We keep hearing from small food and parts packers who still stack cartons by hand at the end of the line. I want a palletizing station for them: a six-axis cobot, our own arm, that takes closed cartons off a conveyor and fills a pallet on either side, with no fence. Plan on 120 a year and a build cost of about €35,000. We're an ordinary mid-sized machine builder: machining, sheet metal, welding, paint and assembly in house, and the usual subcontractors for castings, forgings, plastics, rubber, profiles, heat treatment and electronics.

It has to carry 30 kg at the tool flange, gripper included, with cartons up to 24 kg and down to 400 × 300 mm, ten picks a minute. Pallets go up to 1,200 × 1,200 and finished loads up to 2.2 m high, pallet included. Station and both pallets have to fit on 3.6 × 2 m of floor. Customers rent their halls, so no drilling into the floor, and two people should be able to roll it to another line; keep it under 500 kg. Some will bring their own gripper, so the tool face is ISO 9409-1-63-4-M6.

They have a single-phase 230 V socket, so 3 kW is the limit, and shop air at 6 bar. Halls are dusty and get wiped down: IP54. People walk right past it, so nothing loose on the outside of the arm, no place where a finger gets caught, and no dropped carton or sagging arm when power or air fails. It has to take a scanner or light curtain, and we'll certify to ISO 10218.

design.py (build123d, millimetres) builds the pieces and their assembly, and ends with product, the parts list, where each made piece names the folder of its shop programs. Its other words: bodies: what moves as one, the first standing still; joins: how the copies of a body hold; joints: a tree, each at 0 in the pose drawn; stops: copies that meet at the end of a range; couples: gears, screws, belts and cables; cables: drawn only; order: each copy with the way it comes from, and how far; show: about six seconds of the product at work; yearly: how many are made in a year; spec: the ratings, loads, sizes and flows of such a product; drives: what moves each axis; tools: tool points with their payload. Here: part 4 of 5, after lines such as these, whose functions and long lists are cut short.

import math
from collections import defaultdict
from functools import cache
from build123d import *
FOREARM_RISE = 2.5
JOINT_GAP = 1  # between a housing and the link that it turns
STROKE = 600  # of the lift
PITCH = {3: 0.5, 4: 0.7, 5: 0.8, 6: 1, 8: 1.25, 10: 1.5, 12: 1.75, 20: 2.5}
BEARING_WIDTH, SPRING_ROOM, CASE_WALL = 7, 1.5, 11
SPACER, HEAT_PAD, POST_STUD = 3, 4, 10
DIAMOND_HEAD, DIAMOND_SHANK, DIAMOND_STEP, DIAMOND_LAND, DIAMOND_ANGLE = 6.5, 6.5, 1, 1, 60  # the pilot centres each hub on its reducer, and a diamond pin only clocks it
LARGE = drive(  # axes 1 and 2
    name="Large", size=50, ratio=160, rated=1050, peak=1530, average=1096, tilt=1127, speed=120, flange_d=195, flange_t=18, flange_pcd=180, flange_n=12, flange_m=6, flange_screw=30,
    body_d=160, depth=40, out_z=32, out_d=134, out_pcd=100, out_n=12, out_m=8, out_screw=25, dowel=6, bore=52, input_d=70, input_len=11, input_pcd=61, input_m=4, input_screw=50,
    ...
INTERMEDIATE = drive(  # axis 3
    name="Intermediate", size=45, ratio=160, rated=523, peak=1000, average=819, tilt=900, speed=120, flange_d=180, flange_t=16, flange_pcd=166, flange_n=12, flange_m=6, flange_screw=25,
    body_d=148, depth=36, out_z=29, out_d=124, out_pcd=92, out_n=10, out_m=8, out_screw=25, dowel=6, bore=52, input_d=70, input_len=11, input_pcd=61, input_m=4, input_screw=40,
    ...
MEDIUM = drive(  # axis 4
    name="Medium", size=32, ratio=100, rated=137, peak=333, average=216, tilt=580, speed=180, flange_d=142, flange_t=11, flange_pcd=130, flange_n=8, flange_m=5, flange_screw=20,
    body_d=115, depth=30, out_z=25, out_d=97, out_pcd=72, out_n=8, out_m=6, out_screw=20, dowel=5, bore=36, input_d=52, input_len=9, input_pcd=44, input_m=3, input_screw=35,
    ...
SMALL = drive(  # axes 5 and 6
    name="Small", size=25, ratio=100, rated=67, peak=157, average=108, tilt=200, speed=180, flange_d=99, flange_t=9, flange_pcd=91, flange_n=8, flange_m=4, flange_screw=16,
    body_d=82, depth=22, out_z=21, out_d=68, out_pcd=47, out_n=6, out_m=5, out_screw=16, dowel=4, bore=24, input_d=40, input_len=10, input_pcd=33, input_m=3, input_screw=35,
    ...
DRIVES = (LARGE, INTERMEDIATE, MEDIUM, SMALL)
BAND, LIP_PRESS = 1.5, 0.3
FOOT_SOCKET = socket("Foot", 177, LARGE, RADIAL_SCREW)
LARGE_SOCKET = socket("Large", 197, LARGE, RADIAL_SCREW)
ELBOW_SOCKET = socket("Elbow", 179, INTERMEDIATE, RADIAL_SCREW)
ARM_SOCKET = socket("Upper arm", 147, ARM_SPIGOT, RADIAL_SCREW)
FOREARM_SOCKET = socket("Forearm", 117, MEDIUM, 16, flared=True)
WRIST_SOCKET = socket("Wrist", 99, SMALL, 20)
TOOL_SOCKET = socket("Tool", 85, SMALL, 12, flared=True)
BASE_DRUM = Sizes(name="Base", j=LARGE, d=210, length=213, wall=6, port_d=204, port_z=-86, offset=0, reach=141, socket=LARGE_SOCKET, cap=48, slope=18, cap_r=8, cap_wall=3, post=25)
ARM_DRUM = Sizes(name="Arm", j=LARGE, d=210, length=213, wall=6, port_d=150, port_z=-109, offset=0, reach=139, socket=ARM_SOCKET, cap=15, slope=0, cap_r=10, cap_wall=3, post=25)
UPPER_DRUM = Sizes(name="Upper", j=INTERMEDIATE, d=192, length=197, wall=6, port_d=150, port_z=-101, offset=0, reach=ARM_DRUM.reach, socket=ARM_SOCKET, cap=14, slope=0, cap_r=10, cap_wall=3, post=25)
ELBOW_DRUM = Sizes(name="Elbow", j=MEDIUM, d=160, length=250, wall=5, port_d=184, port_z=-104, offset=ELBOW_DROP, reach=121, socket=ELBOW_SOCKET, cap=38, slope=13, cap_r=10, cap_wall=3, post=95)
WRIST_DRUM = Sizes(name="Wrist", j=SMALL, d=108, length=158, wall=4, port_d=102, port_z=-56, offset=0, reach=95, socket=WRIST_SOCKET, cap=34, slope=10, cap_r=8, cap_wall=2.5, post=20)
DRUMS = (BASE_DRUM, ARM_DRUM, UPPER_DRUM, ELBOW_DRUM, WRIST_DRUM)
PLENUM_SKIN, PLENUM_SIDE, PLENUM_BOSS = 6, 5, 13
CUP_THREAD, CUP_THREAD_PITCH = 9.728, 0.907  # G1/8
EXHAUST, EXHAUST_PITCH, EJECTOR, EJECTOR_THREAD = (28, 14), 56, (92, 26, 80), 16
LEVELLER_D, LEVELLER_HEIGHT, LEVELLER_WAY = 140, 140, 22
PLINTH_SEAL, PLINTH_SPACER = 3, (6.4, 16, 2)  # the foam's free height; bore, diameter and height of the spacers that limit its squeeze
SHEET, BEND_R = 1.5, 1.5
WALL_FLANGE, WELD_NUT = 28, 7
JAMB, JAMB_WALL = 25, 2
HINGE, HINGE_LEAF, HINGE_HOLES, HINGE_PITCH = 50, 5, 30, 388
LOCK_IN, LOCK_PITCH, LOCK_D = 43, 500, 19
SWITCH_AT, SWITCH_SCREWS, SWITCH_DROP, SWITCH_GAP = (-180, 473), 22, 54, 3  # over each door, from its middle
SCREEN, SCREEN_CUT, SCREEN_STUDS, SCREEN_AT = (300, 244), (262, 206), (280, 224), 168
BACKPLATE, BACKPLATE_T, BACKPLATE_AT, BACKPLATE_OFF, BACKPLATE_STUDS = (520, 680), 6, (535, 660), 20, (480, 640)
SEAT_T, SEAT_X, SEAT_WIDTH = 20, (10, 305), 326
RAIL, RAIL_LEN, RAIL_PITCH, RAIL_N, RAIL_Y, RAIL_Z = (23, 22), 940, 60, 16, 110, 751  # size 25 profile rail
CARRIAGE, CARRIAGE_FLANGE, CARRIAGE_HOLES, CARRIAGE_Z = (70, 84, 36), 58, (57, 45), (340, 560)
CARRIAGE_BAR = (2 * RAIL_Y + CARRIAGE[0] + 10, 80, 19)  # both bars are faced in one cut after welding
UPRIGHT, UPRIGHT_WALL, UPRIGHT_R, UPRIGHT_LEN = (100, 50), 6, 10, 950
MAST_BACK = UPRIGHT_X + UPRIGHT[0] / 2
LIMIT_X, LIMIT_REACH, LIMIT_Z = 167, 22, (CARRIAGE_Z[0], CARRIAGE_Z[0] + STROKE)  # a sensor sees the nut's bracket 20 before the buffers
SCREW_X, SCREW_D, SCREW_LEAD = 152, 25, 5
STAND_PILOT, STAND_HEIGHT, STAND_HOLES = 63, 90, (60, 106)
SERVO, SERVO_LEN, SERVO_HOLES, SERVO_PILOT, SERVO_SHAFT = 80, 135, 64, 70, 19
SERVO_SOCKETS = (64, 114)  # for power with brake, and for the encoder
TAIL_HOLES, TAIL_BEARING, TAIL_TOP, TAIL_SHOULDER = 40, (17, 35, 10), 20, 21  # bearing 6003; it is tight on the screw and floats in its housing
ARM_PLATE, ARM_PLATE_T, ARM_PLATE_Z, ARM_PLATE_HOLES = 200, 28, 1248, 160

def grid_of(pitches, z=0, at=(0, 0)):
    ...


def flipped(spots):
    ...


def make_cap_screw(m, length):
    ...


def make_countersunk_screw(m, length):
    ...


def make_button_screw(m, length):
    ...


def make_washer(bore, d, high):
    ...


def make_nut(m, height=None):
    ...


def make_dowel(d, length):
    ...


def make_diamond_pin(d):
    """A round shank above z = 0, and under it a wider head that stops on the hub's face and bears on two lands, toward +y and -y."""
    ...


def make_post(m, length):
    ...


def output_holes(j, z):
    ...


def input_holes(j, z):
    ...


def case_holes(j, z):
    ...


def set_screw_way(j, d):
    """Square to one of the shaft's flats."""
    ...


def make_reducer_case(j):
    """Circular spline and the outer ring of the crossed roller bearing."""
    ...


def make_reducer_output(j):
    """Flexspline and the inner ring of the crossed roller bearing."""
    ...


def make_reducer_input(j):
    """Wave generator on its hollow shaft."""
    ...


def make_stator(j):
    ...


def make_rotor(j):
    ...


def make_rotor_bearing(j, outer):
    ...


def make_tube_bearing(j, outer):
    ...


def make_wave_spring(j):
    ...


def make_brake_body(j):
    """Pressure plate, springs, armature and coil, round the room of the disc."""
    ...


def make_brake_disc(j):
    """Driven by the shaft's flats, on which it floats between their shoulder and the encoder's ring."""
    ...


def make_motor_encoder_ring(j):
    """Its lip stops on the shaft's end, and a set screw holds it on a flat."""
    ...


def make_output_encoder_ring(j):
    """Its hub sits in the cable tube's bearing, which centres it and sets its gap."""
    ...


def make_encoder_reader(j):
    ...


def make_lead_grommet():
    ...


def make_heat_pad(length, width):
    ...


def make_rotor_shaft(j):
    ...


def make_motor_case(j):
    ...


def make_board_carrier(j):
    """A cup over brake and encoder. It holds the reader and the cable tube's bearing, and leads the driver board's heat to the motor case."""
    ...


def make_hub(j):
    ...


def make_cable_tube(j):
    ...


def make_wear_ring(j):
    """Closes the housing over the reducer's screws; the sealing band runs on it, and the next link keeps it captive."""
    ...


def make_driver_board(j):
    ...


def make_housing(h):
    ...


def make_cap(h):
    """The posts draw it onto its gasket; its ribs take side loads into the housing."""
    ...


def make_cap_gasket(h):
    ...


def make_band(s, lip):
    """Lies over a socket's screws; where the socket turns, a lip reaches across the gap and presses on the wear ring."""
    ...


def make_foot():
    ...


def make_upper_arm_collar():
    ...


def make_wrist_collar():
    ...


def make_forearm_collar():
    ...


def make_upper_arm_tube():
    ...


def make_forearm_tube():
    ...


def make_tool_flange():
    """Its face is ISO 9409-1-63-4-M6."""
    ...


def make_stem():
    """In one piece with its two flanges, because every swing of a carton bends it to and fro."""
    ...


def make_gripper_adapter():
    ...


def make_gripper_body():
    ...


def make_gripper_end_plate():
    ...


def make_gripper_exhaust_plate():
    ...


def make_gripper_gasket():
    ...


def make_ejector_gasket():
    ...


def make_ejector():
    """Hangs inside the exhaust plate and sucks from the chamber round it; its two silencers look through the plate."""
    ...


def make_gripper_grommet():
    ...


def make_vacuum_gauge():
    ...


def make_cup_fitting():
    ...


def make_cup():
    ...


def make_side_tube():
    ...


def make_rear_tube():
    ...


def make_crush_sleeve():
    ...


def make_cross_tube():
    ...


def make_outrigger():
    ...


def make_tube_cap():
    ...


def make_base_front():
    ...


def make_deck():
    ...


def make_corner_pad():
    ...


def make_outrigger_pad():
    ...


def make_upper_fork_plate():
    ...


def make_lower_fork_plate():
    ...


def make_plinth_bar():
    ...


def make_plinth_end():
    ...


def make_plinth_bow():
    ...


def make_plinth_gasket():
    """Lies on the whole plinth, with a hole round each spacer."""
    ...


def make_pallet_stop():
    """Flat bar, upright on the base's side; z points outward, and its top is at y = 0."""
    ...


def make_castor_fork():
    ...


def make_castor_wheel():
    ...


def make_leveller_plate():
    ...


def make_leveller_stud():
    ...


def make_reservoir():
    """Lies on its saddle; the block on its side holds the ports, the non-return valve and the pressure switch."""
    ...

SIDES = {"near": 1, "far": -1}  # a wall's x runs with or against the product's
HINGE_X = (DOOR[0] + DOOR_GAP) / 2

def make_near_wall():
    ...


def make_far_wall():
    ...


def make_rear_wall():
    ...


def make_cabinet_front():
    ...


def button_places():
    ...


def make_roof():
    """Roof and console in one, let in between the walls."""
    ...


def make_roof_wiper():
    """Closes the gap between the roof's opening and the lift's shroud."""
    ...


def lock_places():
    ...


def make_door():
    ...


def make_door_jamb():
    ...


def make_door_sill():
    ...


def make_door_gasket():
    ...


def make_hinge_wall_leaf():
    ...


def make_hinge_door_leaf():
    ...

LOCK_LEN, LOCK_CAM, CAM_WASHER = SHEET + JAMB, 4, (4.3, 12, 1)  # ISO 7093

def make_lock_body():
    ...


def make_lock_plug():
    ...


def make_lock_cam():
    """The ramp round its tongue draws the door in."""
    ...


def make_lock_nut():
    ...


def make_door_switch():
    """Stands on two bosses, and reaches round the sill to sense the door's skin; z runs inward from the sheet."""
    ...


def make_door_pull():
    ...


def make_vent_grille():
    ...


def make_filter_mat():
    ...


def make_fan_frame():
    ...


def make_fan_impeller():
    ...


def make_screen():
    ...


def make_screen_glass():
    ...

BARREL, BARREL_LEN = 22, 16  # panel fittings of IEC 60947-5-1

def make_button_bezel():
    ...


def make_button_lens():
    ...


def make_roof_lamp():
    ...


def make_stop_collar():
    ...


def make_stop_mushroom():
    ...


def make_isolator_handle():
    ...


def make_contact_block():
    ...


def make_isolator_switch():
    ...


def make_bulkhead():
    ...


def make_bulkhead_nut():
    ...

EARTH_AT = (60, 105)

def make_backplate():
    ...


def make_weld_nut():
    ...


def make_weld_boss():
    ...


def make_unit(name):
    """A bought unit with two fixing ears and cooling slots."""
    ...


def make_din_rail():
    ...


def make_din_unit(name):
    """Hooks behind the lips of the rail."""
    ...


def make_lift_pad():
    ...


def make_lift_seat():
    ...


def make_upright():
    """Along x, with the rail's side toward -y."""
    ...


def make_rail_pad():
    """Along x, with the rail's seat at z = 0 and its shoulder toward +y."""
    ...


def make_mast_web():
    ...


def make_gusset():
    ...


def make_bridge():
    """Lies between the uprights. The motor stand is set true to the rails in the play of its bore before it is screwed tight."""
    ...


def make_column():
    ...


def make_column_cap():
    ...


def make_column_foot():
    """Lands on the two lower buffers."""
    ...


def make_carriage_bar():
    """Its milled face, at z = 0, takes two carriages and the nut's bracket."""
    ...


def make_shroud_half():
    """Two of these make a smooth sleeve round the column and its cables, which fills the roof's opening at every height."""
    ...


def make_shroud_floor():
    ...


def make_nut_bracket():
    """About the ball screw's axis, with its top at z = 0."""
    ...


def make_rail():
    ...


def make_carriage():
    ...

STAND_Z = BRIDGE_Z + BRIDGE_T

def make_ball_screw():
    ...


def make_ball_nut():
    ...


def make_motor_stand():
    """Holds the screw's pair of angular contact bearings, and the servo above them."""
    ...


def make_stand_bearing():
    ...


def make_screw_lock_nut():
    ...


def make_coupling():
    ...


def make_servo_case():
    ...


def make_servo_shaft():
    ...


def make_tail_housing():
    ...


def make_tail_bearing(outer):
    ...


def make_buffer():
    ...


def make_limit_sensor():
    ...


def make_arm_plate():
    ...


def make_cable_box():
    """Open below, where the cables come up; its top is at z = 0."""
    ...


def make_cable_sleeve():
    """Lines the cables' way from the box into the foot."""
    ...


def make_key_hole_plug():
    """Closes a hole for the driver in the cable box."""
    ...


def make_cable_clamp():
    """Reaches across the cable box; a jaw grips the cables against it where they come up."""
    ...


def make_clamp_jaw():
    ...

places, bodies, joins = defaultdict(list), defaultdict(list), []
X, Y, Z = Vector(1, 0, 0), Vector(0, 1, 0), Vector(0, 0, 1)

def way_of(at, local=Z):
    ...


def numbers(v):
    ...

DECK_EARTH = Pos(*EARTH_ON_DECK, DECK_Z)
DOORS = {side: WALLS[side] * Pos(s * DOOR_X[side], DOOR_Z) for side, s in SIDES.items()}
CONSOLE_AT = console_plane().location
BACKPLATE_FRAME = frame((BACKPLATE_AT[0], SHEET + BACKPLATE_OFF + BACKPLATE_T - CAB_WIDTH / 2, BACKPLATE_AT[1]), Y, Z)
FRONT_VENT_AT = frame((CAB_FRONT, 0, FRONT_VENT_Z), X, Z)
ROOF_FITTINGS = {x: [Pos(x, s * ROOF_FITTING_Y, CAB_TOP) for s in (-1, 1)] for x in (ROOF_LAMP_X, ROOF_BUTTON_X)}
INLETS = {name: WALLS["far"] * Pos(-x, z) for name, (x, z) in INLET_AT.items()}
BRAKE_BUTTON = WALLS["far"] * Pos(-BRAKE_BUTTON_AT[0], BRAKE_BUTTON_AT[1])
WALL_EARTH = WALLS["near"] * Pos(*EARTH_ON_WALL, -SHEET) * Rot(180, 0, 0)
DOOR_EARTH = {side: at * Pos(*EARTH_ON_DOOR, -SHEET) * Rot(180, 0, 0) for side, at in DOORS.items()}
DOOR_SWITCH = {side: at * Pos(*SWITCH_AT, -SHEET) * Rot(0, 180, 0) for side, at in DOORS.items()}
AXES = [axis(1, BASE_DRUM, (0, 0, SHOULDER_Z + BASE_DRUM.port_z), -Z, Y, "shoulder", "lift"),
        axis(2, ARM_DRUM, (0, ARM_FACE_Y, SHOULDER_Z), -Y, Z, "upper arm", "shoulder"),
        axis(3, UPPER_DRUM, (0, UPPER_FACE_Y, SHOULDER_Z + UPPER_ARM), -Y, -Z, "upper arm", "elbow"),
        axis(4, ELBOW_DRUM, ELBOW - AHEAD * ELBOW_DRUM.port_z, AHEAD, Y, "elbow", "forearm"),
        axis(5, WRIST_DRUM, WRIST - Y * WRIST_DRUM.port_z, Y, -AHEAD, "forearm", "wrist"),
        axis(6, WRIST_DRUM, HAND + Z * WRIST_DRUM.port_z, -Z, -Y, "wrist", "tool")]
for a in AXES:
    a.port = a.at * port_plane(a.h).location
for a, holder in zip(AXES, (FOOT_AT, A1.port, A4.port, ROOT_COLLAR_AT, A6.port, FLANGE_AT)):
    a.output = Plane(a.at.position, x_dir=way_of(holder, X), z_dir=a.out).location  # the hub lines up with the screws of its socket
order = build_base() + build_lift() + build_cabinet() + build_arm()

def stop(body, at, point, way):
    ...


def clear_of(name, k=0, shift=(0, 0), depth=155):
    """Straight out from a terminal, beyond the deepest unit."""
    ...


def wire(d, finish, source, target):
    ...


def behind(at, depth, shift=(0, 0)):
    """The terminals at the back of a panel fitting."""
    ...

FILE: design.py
wire(5, "grey plastic", behind(INLETS["Conveyor socket"], BARREL_LEN), clear_of("IO module", shift=(4, -14)))
earth = [stop("base", BACKPLATE_FRAME, (*EARTH_AT, z), Z) for z in (4, 155)]
wire(4, "yellow rubber", clear_of("Terminal block", shift=(18, 0)), earth)
for k, (body, at) in enumerate((("base", WALL_EARTH), ("base", DECK_EARTH), *((f"{side} door", at) for side, at in DOOR_EARTH.items()))):
    lead = [stop(body, at, (0, 0, BACKPLATE_OFF + z), Z) for z in (6, 50)]
    if body != "base":  # between the door and the mast to the aisle
        side, level = math.copysign(1, at.position.Y), at.position.Z
        lead[1:] = [stop("base", Pos(), (x, side * y, level), way) for x, y, way in ((at.position.X + 15, 152, X), (265, 152, X), (285, 130, -side * Y), (285, 40, -side * Y))]
    wire(4, "yellow rubber", clear_of("Terminal block", shift=(24 - 7 * k, -8)), lead)
SCREEN_BACK = CONSOLE_AT * Pos(0, -SCREEN_AT)
wire(4.5, "green plastic", clear_of("Robot controller", shift=(0, 0)), behind(SCREEN_BACK, 40, (60, 0)))
wire(4, "blue rubber", clear_of("Control supply", shift=(10, 0)), behind(SCREEN_BACK, 40, (80, 0)))
wire(4.5, "grey plastic", clear_of("Control supply", shift=(12, -10)), behind(FRONT_VENT_AT, 52, (55, 55)))
BLOCK_BACK = SHEET + BARREL_LEN + 28
wire(5, "yellow rubber", clear_of("Safety relay", shift=(0, 14)), behind(CONSOLE_AT * button_places()[3], BLOCK_BACK))
wire(5, "yellow rubber", clear_of("Diode module", shift=(6, 7)), behind(BRAKE_BUTTON, BLOCK_BACK))
for side, at in DOOR_SWITCH.items():
    way = [stop("base", at, (0, -SWITCH_DROP - drop, JAMB + 3), -Y) for drop in (8, 20)]
    if side == "near":  # between the mast and the door
        way += [stop("base", Pos(), (x, -CARRIAGE_BAR[0] / 2 - 10, 1100), X) for x in (-150, MAST_BACK)] + [stop("base", Pos(), (400, 20, 1060), X)]
    wire(4.5, "yellow rubber", way, clear_of("Safety relay", shift=(6 * SIDES[side], 22)))
for k, at in enumerate([CONSOLE_AT * spot for spot in button_places()[:3]] + sum(ROOF_FITTINGS.values(), [])):
    aisle = stop("base", Pos(), (at.position.X - 90, 10 + 4 * k, at.position.Z - 160), Z)
    source = clear_of("IO module", shift=(6 * k - 18, 4)) if k else clear_of("Safety relay", shift=(-16, 14))  # the blue button resets the stop
    wire(4.5, "grey plastic", source + [aisle], behind(at, BLOCK_BACK))
for k, (d, finish, z) in enumerate(zip((7, 5), ("orange rubber", "green plastic"), SERVO_SOCKETS)):
    wire(d, finish, clear_of("Lift drive", shift=(14, 24 * k - 12)), [stop("base", Pos(SCREW_X, 0, STAND_Z + STAND_HEIGHT), (SERVO / 2 + 14, 0, z), X)])
for k, z in enumerate(LIMIT_Z):
    outside = RAIL_Y + UPRIGHT[1] / 2 + 2
    lead = [stop("base", Pos(), (x, y, z), way) for x, y, way in ((LIMIT_X, outside, Y), (LIMIT_X + 15, outside + 15, X), (SEAT_X[1], outside + 15, X))]
    wire(4.5, "grey plastic", clear_of("IO module", shift=(-14 + 8 * k, -6)), lead)
wire(4, "blue rubber", clear_of("Control supply", shift=(0, 26)), clear_of("Lift drive", shift=(0, -24)))

# ======== The pieces: made or bought, material and finish
pieces = {}
STEEL, ALLOY, SHEET_STEEL = "mild steel S235", "aluminium 6061-T6", "steel DC01"
DARK, GREY, SILVER, BLACK, SATIN = "#24292c paint", "#d3d9da paint", "#b9c4c6 paint", "#0b0c0e paint", "anodised aluminium"


def made(material, finish, *names):
    pieces.update({name: {"folder": name.lower().replace(" ", "_"), "material": material, "finish": finish} for name in names})


def bought(what, **parts):
    """parts: for each piece of the unit its material, finish, grams and threads."""
    for name, (material, finish, grams, *threads) in parts.items():
        pieces[name.replace("_", " ")] = {"bought": what, "material": material, "finish": finish, "grams": grams, **({"threads": sum(threads, [])} if threads else {})}


def threads(spots, d, depth, male=False, pitch=None):
    return [{"male": male, "d": d, "pitch": pitch or PITCH[d], "from": numbers(spot.position), "to": numbers(spot.position - way_of(spot) * depth)} for spot in spots]


made(STEEL, DARK, "Side tube", "Rear tube", "Cross tube", "Outrigger", "Tube cap", "Base front", "Deck", "Corner pad", "Outrigger pad", "Upper fork plate", "Lower fork plate",
     "Plinth bar", "Plinth end", "Plinth bow", "Lift pad", "Lift seat", "Upright", "Rail pad", "Mast web", "Gusset", "Bridge", "Crush sleeve", "Pallet stop")
made(STEEL, GREY, "Column", "Column cap", "Column foot", "Carriage bar", "Shroud floor", "Door jamb", "Door sill")
made(SHEET_STEEL, GREY, "Near wall", "Far wall", "Rear wall", "Cabinet front", "Roof", "Door", "Shroud half")
made(SHEET_STEEL, BLACK, "Cable box")
made("aluminium 5052-H32", "aluminium", "Backplate", "Cable clamp", "Clamp jaw")
made("foam", "black foam", "Door gasket", "Plinth gasket", *[f"{h.name} cap gasket" for h in DRUMS])
made("felt", "black felt", "Roof wiper")
made("rubber NBR", "black rubber", "Gripper gasket", "Ejector gasket")
made("acetal (POM)", "#b9c4c6 plastic", *[f"{j.name} wear ring" for j in DRIVES])
made("aluminium A356", SILVER, *[f"{h.name} housing" for h in DRUMS])
made("ABS", "#0b0c0e plastic", *[f"{h.name} cap" for h in DRUMS])
made(ALLOY, "aluminium", "Nut bracket", *[f"{j.name} {piece}" for j in DRIVES for piece in ("motor case", "board carrier")])
made("aluminium 7075-T6", "aluminium", *[f"{j.name} hub" for j in DRIVES])
made("steel C45", "blackened steel", *[f"{j.name} rotor shaft" for j in DRIVES])
made("stainless steel 304", "stainless steel", *[f"{j.name} cable tube" for j in DRIVES])
made(ALLOY, SILVER, "Foot")
made(ALLOY, BLACK, "Upper arm collar", "Upper arm tube", "Forearm collar", "Forearm tube", "Wrist collar")
made(ALLOY, SATIN, "Arm plate", "Tool flange", "Stem", "Gripper adapter", "Gripper end plate", "Gripper exhaust plate")
made("aluminium 6063-T6", SATIN, "Gripper body")
made("FR4", "green", "Large driver board", "Medium driver board", "Small driver board")

for j in DRIVES:
    g, n = j.grams, j.name
    bought(f"strain wave reducer, cup unit {j.size} with hollow input, {j.ratio} to 1, good for {j.average} N m average and {j.peak} N m peak, crossed roller bearing for {j.tilt} N m", **{
        f"{n} reducer case": ("alloy steel", "grey steel", g["case"], threads(flipped(case_holes(j, j.back)), j.case_m, 2.5 * j.case_m)),
        f"{n} reducer output": ("bearing steel", "bright steel", g["output"], threads(output_holes(j, JOINT_GAP), j.out_m, 2.2 * j.out_m)),
        f"{n} reducer input": ("alloy steel", "bright steel", g["input"], threads(flipped(input_holes(j, j.input_end)), j.input_m, j.input_len - 1))})
    bought(f"frameless torque motor {j.stator_d} x {j.stack}, bore {j.rotor_bore}, {j.torque} N m, 48 V", **{
        f"{n} stator": ("electrical steel and copper", "copper", g["stator"]), f"{n} rotor": ("steel with magnets", "nickel", g["rotor"])})
    bought(f"thin section ball bearing {j.bearing}-2RS, {j.journal} x {j.bearing_d} x {BEARING_WIDTH}", **{
        f"{n} bearing inner ring": ("bearing steel", "bright steel", g["bearing"]), f"{n} bearing outer ring": ("bearing steel", "bright steel", g["bearing"])})
    bought("thin section ball bearing {} x {} x {}, series 67".format(*j.tube_bearing), **{
        f"{n} tube bearing {ring} ring": ("bearing steel", "bright steel", g["tube_bearing"]) for ring in ("inner", "outer")})
    bought("self-adhesive thermal gap pad {} x {} x {}, 5 W/mK".format(*j.heat_pad, HEAT_PAD), **{"Heat pad {}x{}".format(*j.heat_pad): ("silicone", "grey rubber", round(0.012 * math.prod(j.heat_pad)))})
    bought(f"diamond locating pin, hardened, head {j.dowel} x {DIAMOND_HEAD}, press-in shank {j.dowel - DIAMOND_STEP} x {DIAMOND_SHANK}", **{f"Diamond pin {j.dowel}": ("hardened steel", "blackened steel", round(0.06 * j.dowel ** 2, 1))})
    bought(f"aluminium round spacer M{j.post_m} x {SPACER}, plain, outside {2 * j.post_m}", **{f"Board spacer M{j.post_m}": ("aluminium", "aluminium", 0.3)})
    bought(f"wave spring washer for a bearing of {j.bearing_d}, 3 free, {SPRING_ROOM} fitted", **{f"{n} wave spring": ("spring steel", "blackened steel", 2)})
    bought(f"thin spring-applied brake {j.brake} N m, 24 V, bore {j.journal - 1} with two flats", **{
        f"{n} brake body": (STEEL, "zinc steel", g["brake"]), f"{n} brake disc": ("steel with linings", "blackened steel", g["disc"])})
    bought(f"dual absolute magnetic encoder {j.magnet_d}, two nested rings and reader, 19 bit, BiSS-C, 5 V", **{
        f"{n} motor encoder ring": (STEEL, "blackened steel", g["ring"], threads([set_screw_way(j, j.magnet_d)], 3, (j.magnet_d - j.journal) / 2)),
        f"{n} output encoder ring": (STEEL, "blackened steel", g["ring"] / 2), f"{n} encoder reader": ("FR4", "blue plastic", g["reader"])})
for kind, what, sockets in (("sealing", "lip seal", (FOOT_SOCKET, LARGE_SOCKET, ELBOW_SOCKET, FOREARM_SOCKET, WRIST_SOCKET, TOOL_SOCKET)), ("cover", "sealing", (ARM_SOCKET, WRIST_SOCKET))):
    for s in sockets:
        bought(f"self-adhesive {what} strip {s.neck} x {BAND}, one turn round {s.neck_d}", **{
            f"{s.name} {kind} band": ("rubber EPDM", "#0b0c0e rubber" if s is FOREARM_SOCKET else "#aab5b7 rubber", round(s.neck_d * s.neck / 180))})

BARREL_THREAD, BARREL_NUT = threads([Pos()], BARREL, BARREL_LEN, True, 1), threads([Pos(0, 0, -SHEET)], BARREL, BARREL_LEN, pitch=1)
bought("swivel castor 75 with plate, polyurethane, 150 kg", Castor_fork=(STEEL, "zinc steel", 480), Castor_wheel=("PA6", "black plastic", 160))
bought("levelling foot M20 x 120, plate 140", Levelling_foot_plate=("PA6-GF30", "black plastic", 260),
       Levelling_foot_stud=(STEEL, "zinc steel", 350, threads([Pos(0, 0, LEVELLER_HEIGHT)], 20, LEVELLER_HEIGHT - 60, True)))
bought("profile rail guide 25, rail 940 with flanged carriages", Lift_rail=("bearing steel", "bright steel", 3000), Lift_carriage=("bearing steel", "bright steel", 590, threads(grid_of(CARRIAGE_HOLES, CARRIAGE[2]), 8, 10)))
bought("ball screw 25 x 5, 770 long, with flanged nut", Ball_screw=("hardened steel", "bright steel", 2750, threads([Pos(0, 0, STAND_Z + 32)], 20, 11, True, 1)), Ball_nut=("hardened steel", "bright steel", 370))
bought("motor stand with fixed bearing for a screw end of 20, frame 80", Motor_stand=("aluminium", "blackened steel", 1300, threads(grid_of((SERVO_HOLES, SERVO_HOLES), STAND_HEIGHT), 5, 14)),
       Fixed_bearing_rings=("bearing steel", "bright steel", 130))
bought("lock nut M20 x 1", Screw_lock_nut=("steel C45", "blackened steel", 35, threads([Pos(0, 0, 31)], 20, 9, pitch=1)))
bought("flanged housing for a ball screw's floating bearing, bore 35", Tail_bearing_housing=(STEEL, "blackened steel", 220))
bought("ball bearing 6003-2RS, {} x {} x {}".format(*TAIL_BEARING), Tail_bearing_ring=("bearing steel", "bright steel", 17), Tail_bearing_outer_ring=("bearing steel", "bright steel", 22))
bought("jaw coupling 45 with clamp hubs, bores 15 and 19", Coupling=("aluminium", "aluminium", 150))
bought("servo motor frame 80, 230 V 750 W, 2.4 N m, with brake and absolute encoder", Lift_servo=("aluminium", "black paint", 3300), Lift_servo_shaft=("steel C45", "bright steel", 290))
bought("rubber buffer 25 x 17, stud M6", Buffer=("rubber NR", "black rubber", 22, threads([Pos()], 6, 10, True)))
bought("inductive sensor M12, 24 V, range 4 on any metal", Limit_sensor=("brass", "nickel", 35, threads([Pos(0, 0, LIMIT_REACH)], 12, LIMIT_REACH + UPRIGHT[1] + 2, True, 1)))
bought("butt hinge 50 x 50, zinc die casting", Hinge_wall_leaf=("zinc", "chrome", 45), Hinge_door_leaf=("zinc", "chrome", 38))
bought("quarter turn cam lock 19 x 26", Lock_body=("zinc", "chrome", 35, threads([Pos()], LOCK_D, LOCK_LEN - 0.5, True, 1)), Lock_plug=("zinc", "chrome", 25, threads(flipped([Pos(0, 0, -LOCK_LEN - LOCK_CAM)]), 4, 10)))
bought("cam for a quarter turn lock, square 7", Lock_cam=(STEEL, "zinc steel", 14))
bought("large or penny washer ISO7093 M4, 12 x 1, zinc steel", Cam_washer=(STEEL, "zinc steel", 0.8))
bought("panel nut M19 x 1", Lock_nut=(STEEL, "zinc steel", 7, threads([Pos(0, 0, -SHEET)], LOCK_D, 4, pitch=1)))
bought("inductive safety door switch, two channels, 24 V, range 8", Door_switch=("zinc", "yellow paint", 90))
bought("recessed snap-in door pull 98 x 34", Door_pull=("ABS", "black plastic", 14))
bought("filter fan 150 x 150, 24 V 6 W, 70 m3/h, IP54", Fan_grille=("ABS", "#d3d9da plastic", 110), Fan_mat=("felt", "dark grey felt", 8), Fan_frame=("PBT-GF30", "black plastic", 160), Fan_impeller=("PBT-GF30", "black plastic", 70))
bought("outlet filter 150 x 150, IP54", Outlet_grille=("ABS", "#d3d9da plastic", 110), Outlet_mat=("felt", "dark grey felt", 8))
bought("touch panel 13 inch, 24 V 15 W, Ethernet", Touch_screen=("PC-ABS", "#24292c plastic", 1700, threads(grid_of(SCREEN_STUDS), 4, 10, True)), Screen_glass=("glass", "#020203 paint", 180))
for colour, tint in (("Blue", "#1e35d8"), ("Turquoise", "#3cc8c8"), ("Green", "#9ad41e")):
    bought(f"{colour.lower()} push button head 22", **{f"{colour} button": ("stainless steel", "chrome", 25, BARREL_THREAD), f"{colour} lens": ("PC", f"{tint} plastic", 2)})
bought("emergency stop head 22, mushroom 40, twist release", Stop_collar=("zinc", "chrome", 35, BARREL_THREAD), Stop_mushroom=("PA6", "#d01e22 plastic", 15))
bought("flush signal lens 22", Pallet_lamp=("stainless steel", "stainless steel", 35, BARREL_THREAD))
bought("flush push button head 22", Pallet_button=("stainless steel", "stainless steel", 25, BARREL_THREAD))
bought("key-operated push button head 22, spring return", Brake_button=("zinc", "chrome", 45, BARREL_THREAD))
bought("contact block with ring nut 22, two contacts, 24 V 3 A", Contact_block=("PA6 V0", "black plastic", 30, BARREL_NUT))
bought("LED block with ring nut 22, 24 V 20 mA", Lamp_block=("PA6 V0", "black plastic", 25, BARREL_NUT))
bought("isolator handle 64 x 64, lockable", Isolator_handle=("PA6", "#d01e22 plastic", 60, BARREL_THREAD))
bought("isolator switch, 2 poles, 230 V 25 A", Isolator_switch=("PA6 V0", "dark grey plastic", 130, BARREL_NUT))
bought("mains panel connector, 3 poles, 230 V 20 A", Mains_inlet=("PA6 V0", "black plastic", 25, BARREL_THREAD))
bought("bulkhead push-in fitting for 8 mm hose", Air_inlet=("brass", "nickel", 45, BARREL_THREAD))
bought("air reservoir 5 l, 10 bar, with non-return valve, drain and pressure switch 24 V", Air_reservoir=("stainless steel", "stainless steel", 3800))
for name, poles in (("Pendant socket", 12), ("Safety socket", 17), ("Conveyor socket", 8)):
    bought(f"circular panel socket, {poles} poles, 24 V", **{name: ("zinc", "blackened steel", 35, BARREL_THREAD)})
bought("panel nut M22 x 1", Bulkhead_nut=("brass", "nickel", 9, threads([Pos(0, 0, -SHEET)], BARREL, 5, pitch=1)))
bought("weld boss M6 x 20 with round base 20", Weld_boss=(STEEL, GREY, 21, threads([Pos(0, 0, BACKPLATE_OFF)], 6, 14)))
bought("earthing weld boss M6 x 20, face and thread kept bare", Earth_boss=(STEEL, "copper", 21, threads([Pos(0, 0, BACKPLATE_OFF)], 6, 14)))
bought("weld nut M6 with round base 20", Weld_nut=(STEEL, GREY, 5, threads([Pos(0, 0, WELD_NUT)], 6, WELD_NUT)))
bought("top hat rail 35 x 7.5", DIN_rail=(STEEL, "zinc steel", 160))
for name, what, finish, grams in (
        ("Robot controller", "robot motion controller, CANopen master, 24 V 40 W", "dark grey paint", 3200), ("Lift drive", "servo drive 230 V 750 W, logic 24 V, CANopen, with safe torque off and safe brake output", "black plastic", 1400),
        ("Braking resistor", "braking chopper with resistor, 48 V 300 W", "aluminium", 400), ("Arm supply", "enclosed power supply with two fans, 230 V to 48 V, 3000 W", "aluminium", 4000),
        ("Mains filter", "mains filter 230 V 20 A", "nickel", 450), ("Air valve", "solenoid valve 3/2, bistable, 24 V 2 W, 8 bar", "aluminium", 200), ("Filter regulator", "filter regulator G1/4, 10 bar", "light grey plastic", 450),
        ("Breaker", "circuit breaker, 2 poles, 230 V C20", "white plastic", 230), ("Contactor", "contactor 230 V 25 A with mirror contact, coil 24 V", "light grey plastic", 380),
        ("Safety relay", "configurable safety relay 24 V, PL d, 20 inputs, 6 timed outputs, CANopen", "yellow plastic", 280),
        ("Diode module", "rail module with two decoupling diodes, 100 V 3 A", "light grey plastic", 90), ("Control supply", "rail power supply 230 V to 24 V, 240 W", "aluminium", 800),
        ("Arm breaker", "DC circuit breaker, 1 pole, 48 V C50", "white plastic", 120), ("IO module", "CANopen module, 16 inputs and 16 outputs, 24 V", "light grey plastic", 200), ("Terminal block", "terminal block, 10 ways with earth, 32 A", "grey plastic", 120)):
    bought(what, **{name: ("PA6 V0" if "plastic" in finish else "aluminium", finish, grams)})
bought("two-cartridge vacuum ejector with silencers, non-return valve, normally closed blow-off valve and vacuum switch, 6 bar, 12 V", Ejector=("acetal (POM)", "black plastic", 260, threads([Pos()], 5, EJECTOR_THREAD)))
bought("miniature vacuum gauge 23, back entry G1/8", Vacuum_gauge=("brass", "nickel", 18, threads([Pos()], CUP_THREAD, PLENUM_SIDE, True, CUP_THREAD_PITCH)))
bought("sealing grommet 22, two holes", Gripper_grommet=("rubber NBR", "black rubber", 4))
bought("split sleeve grommet 8.5 x 4, bore 4", Lead_grommet=("rubber EPDM", "black rubber", 0.4))
bought("sleeve grommet 22 x 32, bore 19", Cable_sleeve=("rubber EPDM", "black rubber", 6))
bought("rubber plug for a hole of 12.5", Key_hole_plug=("rubber EPDM", "black rubber", 1.1))
bought("spacer washer 16 x 2, bore 6.4, zinc steel", Plinth_spacer=(STEEL, "zinc steel", 2.6))
bought("bellows suction cup 40 with flow valve, G1/8", Cup_fitting=("aluminium", "aluminium", 9, threads([Pos(0, 0, PLENUM_SKIN)], CUP_THREAD, PLENUM_SKIN, True, CUP_THREAD_PITCH)), Suction_cup=("rubber NBR", "black rubber", 13))
for name in places:
    kind, _, size = name.rpartition(" ")
    standard = {"Screw": "ISO4762", "Countersunk screw": "ISO10642", "Button screw": "ISO7380", "Set screw": "ISO4026", "Nut": "ISO4032", "Thin nut": "ISO4035", "Dowel": "ISO2338"}.get(kind)
    if standard and size[-1].isdigit():
        pieces[name] = {"bought": f"{standard} {size}", **({"finish": "blackened steel"} if kind == "Dowel" else {})}
    elif kind == "Post":
        m, length = map(int, size[1:].split("x"))
        bought(f"hexagon standoff {size}, male and female", **{name: ("brass", "brass", round(0.022 * m * m * length, 1), threads([Pos()], m, POST_STUD, True), threads([Pos(0, 0, length)], m, min(length - 1.5, 10)))})

# These are the joints' own ranges; the controller keeps the arm clear of the cabinet and of itself
RANGES = ([-180, 180], [-180, 180], [-240 + FOREARM_RISE, 60 + FOREARM_RISE], [-180, 180], [-180, 180], [-180, 180])  # the elbow bends 150 each way from straight
joints = [{"name": "lift", "type": "slide", "on": "base", "moves": "lift", "at": [0, 0, ARM_PLATE_Z], "axis": [0, 0, 1], "range": [0, STROKE]},
          {"name": "lift screw", "type": "hinge", "on": "base", "moves": "lift screw", "at": [SCREW_X, 0, STAND_Z], "axis": [0, 0, 1]},
          {"name": "fan", "type": "hinge", "on": "base", "moves": "fan", "at": numbers(FRONT_VENT_AT.position), "axis": [1, 0, 0]}]
couples = [{"follows": "lift screw", "drive": "lift", "ratio": -360 / SCREW_LEAD, "between": ["Ball screw-1", "Ball nut-1"], "unit": True}]
drives = [{"joint": "lift", "by": ["Lift servo-1", "Lift servo shaft-1"], "rated": 2700, "peak": 8000, "speed": 250, "brake": True}]
for a, span, parent, child in zip(AXES, RANGES, ("lift", "shoulder", "upper arm", "elbow", "forearm", "wrist"), ("shoulder", "upper arm", "elbow", "forearm", "wrist", "tool")):
    line = {"at": numbers(a.at.position), "axis": numbers(a.out if child == a.driven else -a.out)}
    joints += [{"name": a.name, "type": "hinge", "on": parent, "moves": child, **line, "range": span}, {"name": a.rotor, "type": "hinge", "on": a.carrier, "moves": a.rotor, **line}]
    couples.append({"follows": a.rotor, "drive": a.name, "ratio": a.j.ratio * (-1 if child == a.driven else 1), "between": [a.input, a.flexspline], "unit": True})
    drives.append({"joint": a.name, "by": [a.stator, a.magnets], "rated": a.j.rated, "peak": a.j.peak, "speed": a.j.speed, "brake": True})
for k, side in enumerate(SIDES):
    locks = [f"{side} lock {n}" for n in (1, 2)]
    joints.append({"name": f"{side} door", "type": "hinge", "on": "base", "moves": f"{side} door", "at": numbers((DOORS[side] * Pos(HINGE_X, 0, HINGE_LEAF)).position), "axis": [0, 0, 1],
                   "range": [0, 170], "after": {lock: 90 for lock in locks}})
    joints += [{"name": lock, "type": "hinge", "on": f"{side} door", "moves": lock, "at": numbers((DOORS[side] * spot).position), "axis": numbers(way_of(DOORS[side]))} for lock, spot in zip(locks, lock_places())]


def move(seconds, turn, lean, bend, twist=0, lift=0, roll=0):
    return {"move": {"lift": lift, "axis 1": turn, "axis 2": lean, "axis 3": bend, "axis 4": roll, "axis 5": bend - lean, "axis 6": twist}, "seconds": seconds}


show = [move(1.2, 0, -35, 25), move(0.8, 0, -10, 10, lift=150), move(1.6, 90, -15, -5, 90, 400), move(0.8, 90, -35, 5, 90, 400),
        move(1.2, 20, -5, -10, 0, STROKE, 25), move(1.4, 0, 0, 0)]

if __name__ == "__main__":
    assembly = Compound(children=[
        *[at * make_rear_tube() for at in places["Rear tube"]],  # Rear tube
        *[at * make_side_tube() for at in places["Side tube"]],  # Side tube
        *[at * make_cross_tube() for at in places["Cross tube"]],  # Cross tube
        *[at * make_base_front() for at in places["Base front"]],  # Base front
        *[at * make_tube_cap() for at in places["Tube cap"]],  # Tube cap
        *[at * make_deck() for at in places["Deck"]],  # Deck
        *[at * make_corner_pad() for at in places["Corner pad"]],  # Corner pad
        *[at * make_plinth_bar() for at in places["Plinth bar"]],  # Plinth bar
        *[at * make_plinth_end() for at in places["Plinth end"]],  # Plinth end
        *[at * make_plinth_bow() for at in places["Plinth bow"]],  # Plinth bow
        *[at * make_plinth_gasket() for at in places["Plinth gasket"]],  # Plinth gasket
        *[at * make_washer(*PLINTH_SPACER) for at in places["Plinth spacer"]],  # Plinth spacer
        *[at * make_pallet_stop() for at in places["Pallet stop"]],  # Pallet stop
        *[at * make_lift_pad() for at in places["Lift pad"]],  # Lift pad
        *[at * make_crush_sleeve() for at in places["Crush sleeve"]],  # Crush sleeve
        *[at * make_weld_boss() for at in places["Earth boss"]],  # Earth boss
        *[at * make_weld_boss() for at in places["Weld boss"]],  # Weld boss
        *[at * make_reservoir() for at in places["Air reservoir"]],  # Air reservoir
        *[at * make_castor_fork() for at in places["Castor fork"]],  # Castor fork
        *[at * make_castor_wheel() for at in places["Castor wheel"]],  # Castor wheel
        *[at * make_leveller_plate() for at in places["Levelling foot plate"]],  # Levelling foot plate
        *[at * make_leveller_stud() for at in places["Levelling foot stud"]],  # Levelling foot stud
        *[at * make_outrigger() for at in places["Outrigger"]],  # Outrigger
        *[at * make_upper_fork_plate() for at in places["Upper fork plate"]],  # Upper fork plate
        *[at * make_lower_fork_plate() for at in places["Lower fork plate"]],  # Lower fork plate
        *[at * make_outrigger_pad() for at in places["Outrigger pad"]],  # Outrigger pad
        *[at * make_lift_seat() for at in places["Lift seat"]],  # Lift seat
        *[at * make_bridge() for at in places["Bridge"]],  # Bridge
        *[at * make_mast_web() for at in places["Mast web"]],  # Mast web
        *[at * make_upright() for at in places["Upright"]],  # Upright
        *[at * make_rail_pad() for at in places["Rail pad"]],  # Rail pad
        *[at * make_gusset() for at in places["Gusset"]],  # Gusset
        *[at * make_rail() for at in places["Lift rail"]],  # Lift rail
        *[at * make_limit_sensor() for at in places["Limit sensor"]],  # Limit sensor
        *[at * make_buffer() for at in places["Buffer"]],  # Buffer
        *[at * make_column() for at in places["Column"]],  # Column
        *[at * make_column_cap() for at in places["Column cap"]],  # Column cap
        *[at * make_column_foot() for at in places["Column foot"]],  # Column foot
        *[at * make_shroud_floor() for at in places["Shroud floor"]],  # Shroud floor
        *[at * make_shroud_half() for at in places["Shroud half"]],  # Shroud half

        *[at * make_carriage_bar() for at in places["Carriage bar"]],  # Carriage bar
        *[at * make_clamp_jaw() for at in places["Clamp jaw"]],  # Clamp jaw
        *[at * make_carriage() for at in places["Lift carriage"]],  # Lift carriage
        *[at * make_tail_bearing(False) for at in places["Tail bearing ring"]],  # Tail bearing ring
        *[at * make_tail_bearing(True) for at in places["Tail bearing outer ring"]],  # Tail bearing outer ring
        *[at * make_ball_screw() for at in places["Ball screw"]],  # Ball screw
        *[at * make_coupling() for at in places["Coupling"]],  # Coupling
        *[at * make_servo_shaft() for at in places["Lift servo shaft"]],  # Lift servo shaft
        *[at * make_tail_housing() for at in places["Tail bearing housing"]],  # Tail bearing housing
        *[at * make_nut_bracket() for at in places["Nut bracket"]],  # Nut bracket
        *[at * make_ball_nut() for at in places["Ball nut"]],  # Ball nut
        *[at * make_motor_stand() for at in places["Motor stand"]],  # Motor stand
        *[at * make_stand_bearing() for at in places["Fixed bearing rings"]],  # Fixed bearing rings
        *[at * make_screw_lock_nut() for at in places["Screw lock nut"]],  # Screw lock nut
        *[at * make_servo_case() for at in places["Lift servo"]],  # Lift servo
        *[at * make_near_wall() for at in places["Near wall"]],  # Near wall
        *[at * make_far_wall() for at in places["Far wall"]],  # Far wall
        *[at * make_rear_wall() for at in places["Rear wall"]],  # Rear wall
        *[at * make_roof() for at in places["Roof"]],  # Roof
        *[at * make_cabinet_front() for at in places["Cabinet front"]],  # Cabinet front
        *[at * make_door_sill() for at in places["Door sill"]],  # Door sill
        *[at * make_door_jamb() for at in places["Door jamb"]],  # Door jamb
        *[at * make_weld_nut() for at in places["Weld nut"]],  # Weld nut
        *[at * make_door_gasket() for at in places["Door gasket"]],  # Door gasket
        *[at * make_door_switch() for at in places["Door switch"]],  # Door switch
        *[at * make_roof_wiper() for at in places["Roof wiper"]],  # Roof wiper
        *[at * make_screen() for at in places["Touch screen"]],  # Touch screen
        *[at * make_screen_glass() for at in places["Screen glass"]],  # Screen glass
        *[at * make_button_bezel() for at in places["Blue button"]],  # Blue button
        *[at * make_button_lens() for at in places["Blue lens"]],  # Blue lens
        *[at * make_contact_block() for at in places["Contact block"]],  # Contact block
        *[at * make_button_bezel() for at in places["Turquoise button"]],  # Turquoise button
        *[at * make_button_lens() for at in places["Turquoise lens"]],  # Turquoise lens
        *[at * make_button_bezel() for at in places["Green button"]],  # Green button
        *[at * make_button_lens() for at in places["Green lens"]],  # Green lens
        *[at * make_stop_collar() for at in places["Stop collar"]],  # Stop collar
        *[at * make_stop_mushroom() for at in places["Stop mushroom"]],  # Stop mushroom
        *[at * make_roof_lamp() for at in places["Pallet lamp"]],  # Pallet lamp
        *[at * make_contact_block() for at in places["Lamp block"]],  # Lamp block
        *[at * make_button_bezel() for at in places["Pallet button"]],  # Pallet button
        *[at * make_isolator_handle() for at in places["Isolator handle"]],  # Isolator handle
        *[at * make_isolator_switch() for at in places["Isolator switch"]],  # Isolator switch
        *[at * make_button_bezel() for at in places["Brake button"]],  # Brake button
        *[at * make_bulkhead() for at in places["Mains inlet"]],  # Mains inlet
        *[at * make_bulkhead_nut() for at in places["Bulkhead nut"]],  # Bulkhead nut
        *[at * make_bulkhead() for at in places["Air inlet"]],  # Air inlet
        *[at * make_bulkhead() for at in places["Safety socket"]],  # Safety socket
        *[at * make_bulkhead() for at in places["Conveyor socket"]],  # Conveyor socket
        *[at * make_backplate() for at in places["Backplate"]],  # Backplate
        *[at * make_unit("Robot controller") for at in places["Robot controller"]],  # Robot controller
        *[at * make_unit("Lift drive") for at in places["Lift drive"]],  # Lift drive
        *[at * make_unit("Braking resistor") for at in places["Braking resistor"]],  # Braking resistor
        *[at * make_unit("Arm supply") for at in places["Arm supply"]],  # Arm supply
        *[at * make_unit("Mains filter") for at in places["Mains filter"]],  # Mains filter
        *[at * make_unit("Air valve") for at in places["Air valve"]],  # Air valve
        *[at * make_unit("Filter regulator") for at in places["Filter regulator"]],  # Filter regulator
        *[at * make_din_rail() for at in places["DIN rail"]],  # DIN rail
        *[at * make_din_unit("Breaker") for at in places["Breaker"]],  # Breaker
        *[at * make_din_unit("Contactor") for at in places["Contactor"]],  # Contactor
        *[at * make_din_unit("Safety relay") for at in places["Safety relay"]],  # Safety relay
        *[at * make_din_unit("Control supply") for at in places["Control supply"]],  # Control supply
        *[at * make_din_unit("IO module") for at in places["IO module"]],  # IO module
        *[at * make_din_unit("Diode module") for at in places["Diode module"]],  # Diode module
        *[at * make_din_unit("Arm breaker") for at in places["Arm breaker"]],  # Arm breaker
        *[at * make_din_unit("Terminal block") for at in places["Terminal block"]],  # Terminal block
        *[at * make_vent_grille() for at in places["Outlet grille"]],  # Outlet grille
        *[at * make_filter_mat() for at in places["Outlet mat"]],  # Outlet mat
        *[at * make_vent_grille() for at in places["Fan grille"]],  # Fan grille
        *[at * make_filter_mat() for at in places["Fan mat"]],  # Fan mat
        *[at * make_fan_frame() for at in places["Fan frame"]],  # Fan frame
        *[at * make_fan_impeller() for at in places["Fan impeller"]],  # Fan impeller
        *[at * make_door() for at in places["Door"]],  # Door
        *[at * make_door_pull() for at in places["Door pull"]],  # Door pull
        *[at * make_lock_body() for at in places["Lock body"]],  # Lock body
        *[at * make_lock_plug() for at in places["Lock plug"]],  # Lock plug
        *[at * make_lock_nut() for at in places["Lock nut"]],  # Lock nut
        *[at * make_hinge_door_leaf() for at in places["Hinge door leaf"]],  # Hinge door leaf
        *[at * make_hinge_wall_leaf() for at in places["Hinge wall leaf"]],  # Hinge wall leaf
        *[at * make_lock_cam() for at in places["Lock cam"]],  # Lock cam
        *[at * make_washer(*CAM_WASHER) for at in places["Cam washer"]],  # Cam washer
        *[at * make_arm_plate() for at in places["Arm plate"]],  # Arm plate
        *[at * make_foot() for at in places["Foot"]],  # Foot
        *[at * make_cable_box() for at in places["Cable box"]],  # Cable box
        *[at * make_key_hole_plug() for at in places["Key hole plug"]],  # Key hole plug
        *[at * make_bulkhead() for at in places["Pendant socket"]],  # Pendant socket
        *[at * make_cable_sleeve() for at in places["Cable sleeve"]],  # Cable sleeve
        *[at * make_cable_clamp() for at in places["Cable clamp"]],  # Cable clamp
        *[at * make_reducer_input(LARGE) for at in places["Large reducer input"]],  # Large reducer input
        *[at * make_reducer_output(LARGE) for at in places["Large reducer output"]],  # Large reducer output
        *[at * make_stator(LARGE) for at in places["Large stator"]],  # Large stator
        *[at * make_rotor(LARGE) for at in places["Large rotor"]],  # Large rotor
        *[at * make_rotor_shaft(LARGE) for at in places["Large rotor shaft"]],  # Large rotor shaft
        *[at * make_rotor_bearing(LARGE, outer=False) for at in places["Large bearing inner ring"]],  # Large bearing inner ring
        *[at * make_motor_case(LARGE) for at in places["Large motor case"]],  # Large motor case
        *[at * make_hub(LARGE) for at in places["Large hub"]],  # Large hub
        *[at * make_cable_tube(LARGE) for at in places["Large cable tube"]],  # Large cable tube
        *[at * make_output_encoder_ring(LARGE) for at in places["Large output encoder ring"]],  # Large output encoder ring
        *[at * make_board_carrier(LARGE) for at in places["Large board carrier"]],  # Large board carrier
        *[at * make_tube_bearing(LARGE, outer=False) for at in places["Large tube bearing inner ring"]],  # Large tube bearing inner ring
        *[at * make_heat_pad(*LARGE.heat_pad) for at in places["Heat pad 20x30"]],  # Heat pad 20x30
        *[at * make_lead_grommet() for at in places["Lead grommet"]],  # Lead grommet
        *[at * make_housing(BASE_DRUM) for at in places["Base housing"]],  # Base housing
        *[at * make_wear_ring(LARGE) for at in places["Large wear ring"]],  # Large wear ring
        *[at * make_reducer_case(LARGE) for at in places["Large reducer case"]],  # Large reducer case
        *[at * make_rotor_bearing(LARGE, outer=True) for at in places["Large bearing outer ring"]],  # Large bearing outer ring
        *[at * make_wave_spring(LARGE) for at in places["Large wave spring"]],  # Large wave spring
        *[at * make_brake_body(LARGE) for at in places["Large brake body"]],  # Large brake body
        *[at * make_brake_disc(LARGE) for at in places["Large brake disc"]],  # Large brake disc
        *[at * make_motor_encoder_ring(LARGE) for at in places["Large motor encoder ring"]],  # Large motor encoder ring
        *[at * make_encoder_reader(LARGE) for at in places["Large encoder reader"]],  # Large encoder reader
        *[at * make_tube_bearing(LARGE, outer=True) for at in places["Large tube bearing outer ring"]],  # Large tube bearing outer ring
        *[at * make_washer(4.2, 8, SPACER) for at in places["Board spacer M4"]],  # Board spacer M4
        *[at * make_driver_board(LARGE) for at in places["Large driver board"]],  # Large driver board
        *[at * make_housing(ARM_DRUM) for at in places["Arm housing"]],  # Arm housing
        *[at * make_upper_arm_tube() for at in places["Upper arm tube"]],  # Upper arm tube
        *[at * make_upper_arm_collar() for at in places["Upper arm collar"]],  # Upper arm collar
        *[at * make_reducer_input(INTERMEDIATE) for at in places["Intermediate reducer input"]],  # Intermediate reducer input
        *[at * make_reducer_output(INTERMEDIATE) for at in places["Intermediate reducer output"]],  # Intermediate reducer output
        *[at * make_stator(INTERMEDIATE) for at in places["Intermediate stator"]],  # Intermediate stator
        *[at * make_rotor(INTERMEDIATE) for at in places["Intermediate rotor"]],  # Intermediate rotor
        *[at * make_rotor_shaft(INTERMEDIATE) for at in places["Intermediate rotor shaft"]],  # Intermediate rotor shaft
        *[at * make_rotor_bearing(INTERMEDIATE, outer=False) for at in places["Intermediate bearing inner ring"]],  # Intermediate bearing inner ring
        *[at * make_motor_case(INTERMEDIATE) for at in places["Intermediate motor case"]],  # Intermediate motor case
        *[at * make_hub(INTERMEDIATE) for at in places["Intermediate hub"]],  # Intermediate hub
        *[at * make_cable_tube(INTERMEDIATE) for at in places["Intermediate cable tube"]],  # Intermediate cable tube
        *[at * make_output_encoder_ring(INTERMEDIATE) for at in places["Intermediate output encoder ring"]],  # Intermediate output encoder ring
        *[at * make_board_carrier(INTERMEDIATE) for at in places["Intermediate board carrier"]],  # Intermediate board carrier
        *[at * make_tube_bearing(INTERMEDIATE, outer=False) for at in places["Intermediate tube bearing inner ring"]],  # Intermediate tube bearing inner ring
        *[at * make_housing(UPPER_DRUM) for at in places["Upper housing"]],  # Upper housing
        *[at * make_wear_ring(INTERMEDIATE) for at in places["Intermediate wear ring"]],  # Intermediate wear ring
        *[at * make_reducer_case(INTERMEDIATE) for at in places["Intermediate reducer case"]],  # Intermediate reducer case
        *[at * make_rotor_bearing(INTERMEDIATE, outer=True) for at in places["Intermediate bearing outer ring"]],  # Intermediate bearing outer ring
        *[at * make_wave_spring(INTERMEDIATE) for at in places["Intermediate wave spring"]],  # Intermediate wave spring
        *[at * make_brake_body(INTERMEDIATE) for at in places["Intermediate brake body"]],  # Intermediate brake body
        *[at * make_brake_disc(INTERMEDIATE) for at in places["Intermediate brake disc"]],  # Intermediate brake disc
        *[at * make_motor_encoder_ring(INTERMEDIATE) for at in places["Intermediate motor encoder ring"]],  # Intermediate motor encoder ring
        *[at * make_encoder_reader(INTERMEDIATE) for at in places["Intermediate encoder reader"]],  # Intermediate encoder reader
        *[at * make_tube_bearing(INTERMEDIATE, outer=True) for at in places["Intermediate tube bearing outer ring"]],  # Intermediate tube bearing outer ring
        *[at * make_reducer_input(MEDIUM) for at in places["Medium reducer input"]],  # Medium reducer input
        *[at * make_reducer_output(MEDIUM) for at in places["Medium reducer output"]],  # Medium reducer output
        *[at * make_stator(MEDIUM) for at in places["Medium stator"]],  # Medium stator
        *[at * make_rotor(MEDIUM) for at in places["Medium rotor"]],  # Medium rotor
        *[at * make_rotor_shaft(MEDIUM) for at in places["Medium rotor shaft"]],  # Medium rotor shaft
        *[at * make_rotor_bearing(MEDIUM, outer=False) for at in places["Medium bearing inner ring"]],  # Medium bearing inner ring
        *[at * make_motor_case(MEDIUM) for at in places["Medium motor case"]],  # Medium motor case
        *[at * make_hub(MEDIUM) for at in places["Medium hub"]],  # Medium hub
        *[at * make_cable_tube(MEDIUM) for at in places["Medium cable tube"]],  # Medium cable tube
        *[at * make_output_encoder_ring(MEDIUM) for at in places["Medium output encoder ring"]],  # Medium output encoder ring
        *[at * make_board_carrier(MEDIUM) for at in places["Medium board carrier"]],  # Medium board carrier
        *[at * make_tube_bearing(MEDIUM, outer=False) for at in places["Medium tube bearing inner ring"]],  # Medium tube bearing inner ring
        *[at * make_housing(ELBOW_DRUM) for at in places["Elbow housing"]],  # Elbow housing
        *[at * make_wear_ring(MEDIUM) for at in places["Medium wear ring"]],  # Medium wear ring
        *[at * make_reducer_case(MEDIUM) for at in places["Medium reducer case"]],  # Medium reducer case
        *[at * make_rotor_bearing(MEDIUM, outer=True) for at in places["Medium bearing outer ring"]],  # Medium bearing outer ring
        *[at * make_wave_spring(MEDIUM) for at in places["Medium wave spring"]],  # Medium wave spring
        *[at * make_brake_body(MEDIUM) for at in places["Medium brake body"]],  # Medium brake body
        *[at * make_brake_disc(MEDIUM) for at in places["Medium brake disc"]],  # Medium brake disc
        *[at * make_motor_encoder_ring(MEDIUM) for at in places["Medium motor encoder ring"]],  # Medium motor encoder ring
        *[at * make_encoder_reader(MEDIUM) for at in places["Medium encoder reader"]],  # Medium encoder reader
        *[at * make_tube_bearing(MEDIUM, outer=True) for at in places["Medium tube bearing outer ring"]],  # Medium tube bearing outer ring
        *[at * make_driver_board(MEDIUM) for at in places["Medium driver board"]],  # Medium driver board
        *[at * make_forearm_tube() for at in places["Forearm tube"]],  # Forearm tube
        *[at * make_forearm_collar() for at in places["Forearm collar"]],  # Forearm collar
        *[at * make_wrist_collar() for at in places["Wrist collar"]],  # Wrist collar
        *[at * make_reducer_input(SMALL) for at in places["Small reducer input"]],  # Small reducer input
        *[at * make_reducer_output(SMALL) for at in places["Small reducer output"]],  # Small reducer output
        *[at * make_stator(SMALL) for at in places["Small stator"]],  # Small stator
        *[at * make_rotor(SMALL) for at in places["Small rotor"]],  # Small rotor
        *[at * make_rotor_shaft(SMALL) for at in places["Small rotor shaft"]],  # Small rotor shaft
        *[at * make_rotor_bearing(SMALL, outer=False) for at in places["Small bearing inner ring"]],  # Small bearing inner ring
        *[at * make_motor_case(SMALL) for at in places["Small motor case"]],  # Small motor case
        *[at * make_hub(SMALL) for at in places["Small hub"]],  # Small hub
        *[at * make_cable_tube(SMALL) for at in places["Small cable tube"]],  # Small cable tube
        *[at * make_output_encoder_ring(SMALL) for at in places["Small output encoder ring"]],  # Small output encoder ring
        *[at * make_board_carrier(SMALL) for at in places["Small board carrier"]],  # Small board carrier
        *[at * make_tube_bearing(SMALL, outer=False) for at in places["Small tube bearing inner ring"]],  # Small tube bearing inner ring
        *[at * make_heat_pad(*SMALL.heat_pad) for at in places["Heat pad 15x20"]],  # Heat pad 15x20
        *[at * make_housing(WRIST_DRUM) for at in places["Wrist housing"]],  # Wrist housing
        *[at * make_wear_ring(SMALL) for at in places["Small wear ring"]],  # Small wear ring
        *[at * make_reducer_case(SMALL) for at in places["Small reducer case"]],  # Small reducer case
        *[at * make_rotor_bearing(SMALL, outer=True) for at in places["Small bearing outer ring"]],  # Small bearing outer ring
        *[at * make_wave_spring(SMALL) for at in places["Small wave spring"]],  # Small wave spring
        *[at * make_brake_body(SMALL) for at in places["Small brake body"]],  # Small brake body
        *[at * make_brake_disc(SMALL) for at in places["Small brake disc"]],  # Small brake disc
        *[at * make_motor_encoder_ring(SMALL) for at in places["Small motor encoder ring"]],  # Small motor encoder ring
        *[at * make_encoder_reader(SMALL) for at in places["Small encoder reader"]],  # Small encoder reader
        *[at * make_tube_bearing(SMALL, outer=True) for at in places["Small tube bearing outer ring"]],  # Small tube bearing outer ring
        *[at * make_washer(3.2, 6, SPACER) for at in places["Board spacer M3"]],  # Board spacer M3
        *[at * make_driver_board(SMALL) for at in places["Small driver board"]],  # Small driver board
        *[at * make_tool_flange() for at in places["Tool flange"]],  # Tool flange
        *[at * make_cap_gasket(BASE_DRUM) for at in places["Base cap gasket"]],  # Base cap gasket
        *[at * make_cap(BASE_DRUM) for at in places["Base cap"]],  # Base cap
        *[at * make_cap_gasket(ARM_DRUM) for at in places["Arm cap gasket"]],  # Arm cap gasket
        *[at * make_cap(ARM_DRUM) for at in places["Arm cap"]],  # Arm cap
        *[at * make_cap_gasket(UPPER_DRUM) for at in places["Upper cap gasket"]],  # Upper cap gasket
        *[at * make_cap(UPPER_DRUM) for at in places["Upper cap"]],  # Upper cap
        *[at * make_cap_gasket(ELBOW_DRUM) for at in places["Elbow cap gasket"]],  # Elbow cap gasket
        *[at * make_cap(ELBOW_DRUM) for at in places["Elbow cap"]],  # Elbow cap
        *[at * make_cap_gasket(WRIST_DRUM) for at in places["Wrist cap gasket"]],  # Wrist cap gasket
        *[at * make_cap(WRIST_DRUM) for at in places["Wrist cap"]],  # Wrist cap
        *[at * make_band(FOOT_SOCKET, lip=True) for at in places["Foot sealing band"]],  # Foot sealing band
        *[at * make_band(LARGE_SOCKET, lip=True) for at in places["Large sealing band"]],  # Large sealing band
        *[at * make_band(ARM_SOCKET, lip=False) for at in places["Upper arm cover band"]],  # Upper arm cover band
        *[at * make_band(ELBOW_SOCKET, lip=True) for at in places["Elbow sealing band"]],  # Elbow sealing band
        *[at * make_band(WRIST_SOCKET, lip=False) for at in places["Wrist cover band"]],  # Wrist cover band
        *[at * make_band(WRIST_SOCKET, lip=True) for at in places["Wrist sealing band"]],  # Wrist sealing band
        *[at * make_band(FOREARM_SOCKET, lip=True) for at in places["Forearm sealing band"]],  # Forearm sealing band
        *[at * make_band(TOOL_SOCKET, lip=True) for at in places["Tool sealing band"]],  # Tool sealing band
        *[at * make_stem() for at in places["Stem"]],  # Stem
        *[at * make_gripper_body() for at in places["Gripper body"]],  # Gripper body
        *[at * make_gripper_grommet() for at in places["Gripper grommet"]],  # Gripper grommet
        *[at * make_vacuum_gauge() for at in places["Vacuum gauge"]],  # Vacuum gauge
        *[at * make_gripper_gasket() for at in places["Gripper gasket"]],  # Gripper gasket
        *[at * make_gripper_exhaust_plate() for at in places["Gripper exhaust plate"]],  # Gripper exhaust plate
        *[at * make_ejector_gasket() for at in places["Ejector gasket"]],  # Ejector gasket
        *[at * make_ejector() for at in places["Ejector"]],  # Ejector
        *[at * make_gripper_end_plate() for at in places["Gripper end plate"]],  # Gripper end plate
        *[at * make_cup_fitting() for at in places["Cup fitting"]],  # Cup fitting
        *[at * make_cup() for at in places["Suction cup"]],  # Suction cup
        *[at * make_gripper_adapter() for at in places["Gripper adapter"]],  # Gripper adapter
        *[at * make_button_screw(5, 12) for at in places["Button screw M5x12"]],  # Button screw M5x12
        *[at * make_countersunk_screw(10, 130) for at in places["Countersunk screw M10x130"]],  # Countersunk screw M10x130
        *[at * make_countersunk_screw(3, 10) for at in places["Countersunk screw M3x10"]],  # Countersunk screw M3x10
        *[at * make_countersunk_screw(4, 12) for at in places["Countersunk screw M4x12"]],  # Countersunk screw M4x12

        *[at * make_countersunk_screw(5, 12) for at in places["Countersunk screw M5x12"]],  # Countersunk screw M5x12
        *[at * make_countersunk_screw(5, 16) for at in places["Countersunk screw M5x16"]],  # Countersunk screw M5x16
        *[at * make_countersunk_screw(5, 20) for at in places["Countersunk screw M5x20"]],  # Countersunk screw M5x20
        *[at * make_countersunk_screw(6, 16) for at in places["Countersunk screw M6x16"]],  # Countersunk screw M6x16
        *[at * make_countersunk_screw(8, 30) for at in places["Countersunk screw M8x30"]],  # Countersunk screw M8x30
        *[at * make_diamond_pin(4) for at in places["Diamond pin 4"]],  # Diamond pin 4
        *[at * make_diamond_pin(5) for at in places["Diamond pin 5"]],  # Diamond pin 5
        *[at * make_diamond_pin(6) for at in places["Diamond pin 6"]],  # Diamond pin 6
        *[at * make_dowel(6, 12) for at in places["Dowel 6x12"]],  # Dowel 6x12
        *[at * make_dowel(6, 14) for at in places["Dowel 6x14"]],  # Dowel 6x14
        *[at * make_dowel(8, 14) for at in places["Dowel 8x14"]],  # Dowel 8x14
        *[at * make_dowel(8, 24) for at in places["Dowel 8x24"]],  # Dowel 8x24
        *[at * make_nut(4) for at in places["Nut M4"]],  # Nut M4
        *[at * make_nut(5) for at in places["Nut M5"]],  # Nut M5
        *[at * make_post(3, 20) for at in places["Post M3x20"]],  # Post M3x20
        *[at * make_post(4, 25) for at in places["Post M4x25"]],  # Post M4x25
        *[at * make_post(4, 95) for at in places["Post M4x95"]],  # Post M4x95
        *[at * make_cap_screw(10, 35) for at in places["Screw M10x35"]],  # Screw M10x35
        *[at * make_cap_screw(12, 35) for at in places["Screw M12x35"]],  # Screw M12x35
        *[at * make_cap_screw(3, 10) for at in places["Screw M3x10"]],  # Screw M3x10
        *[at * make_cap_screw(3, 20) for at in places["Screw M3x20"]],  # Screw M3x20
        *[at * make_cap_screw(3, 35) for at in places["Screw M3x35"]],  # Screw M3x35
        *[at * make_cap_screw(3, 8) for at in places["Screw M3x8"]],  # Screw M3x8
        *[at * make_cap_screw(4, 10) for at in places["Screw M4x10"]],  # Screw M4x10
        *[at * make_cap_screw(4, 12) for at in places["Screw M4x12"]],  # Screw M4x12
        *[at * make_cap_screw(4, 16) for at in places["Screw M4x16"]],  # Screw M4x16
        *[at * make_cap_screw(4, 20) for at in places["Screw M4x20"]],  # Screw M4x20
        *[at * make_cap_screw(4, 40) for at in places["Screw M4x40"]],  # Screw M4x40
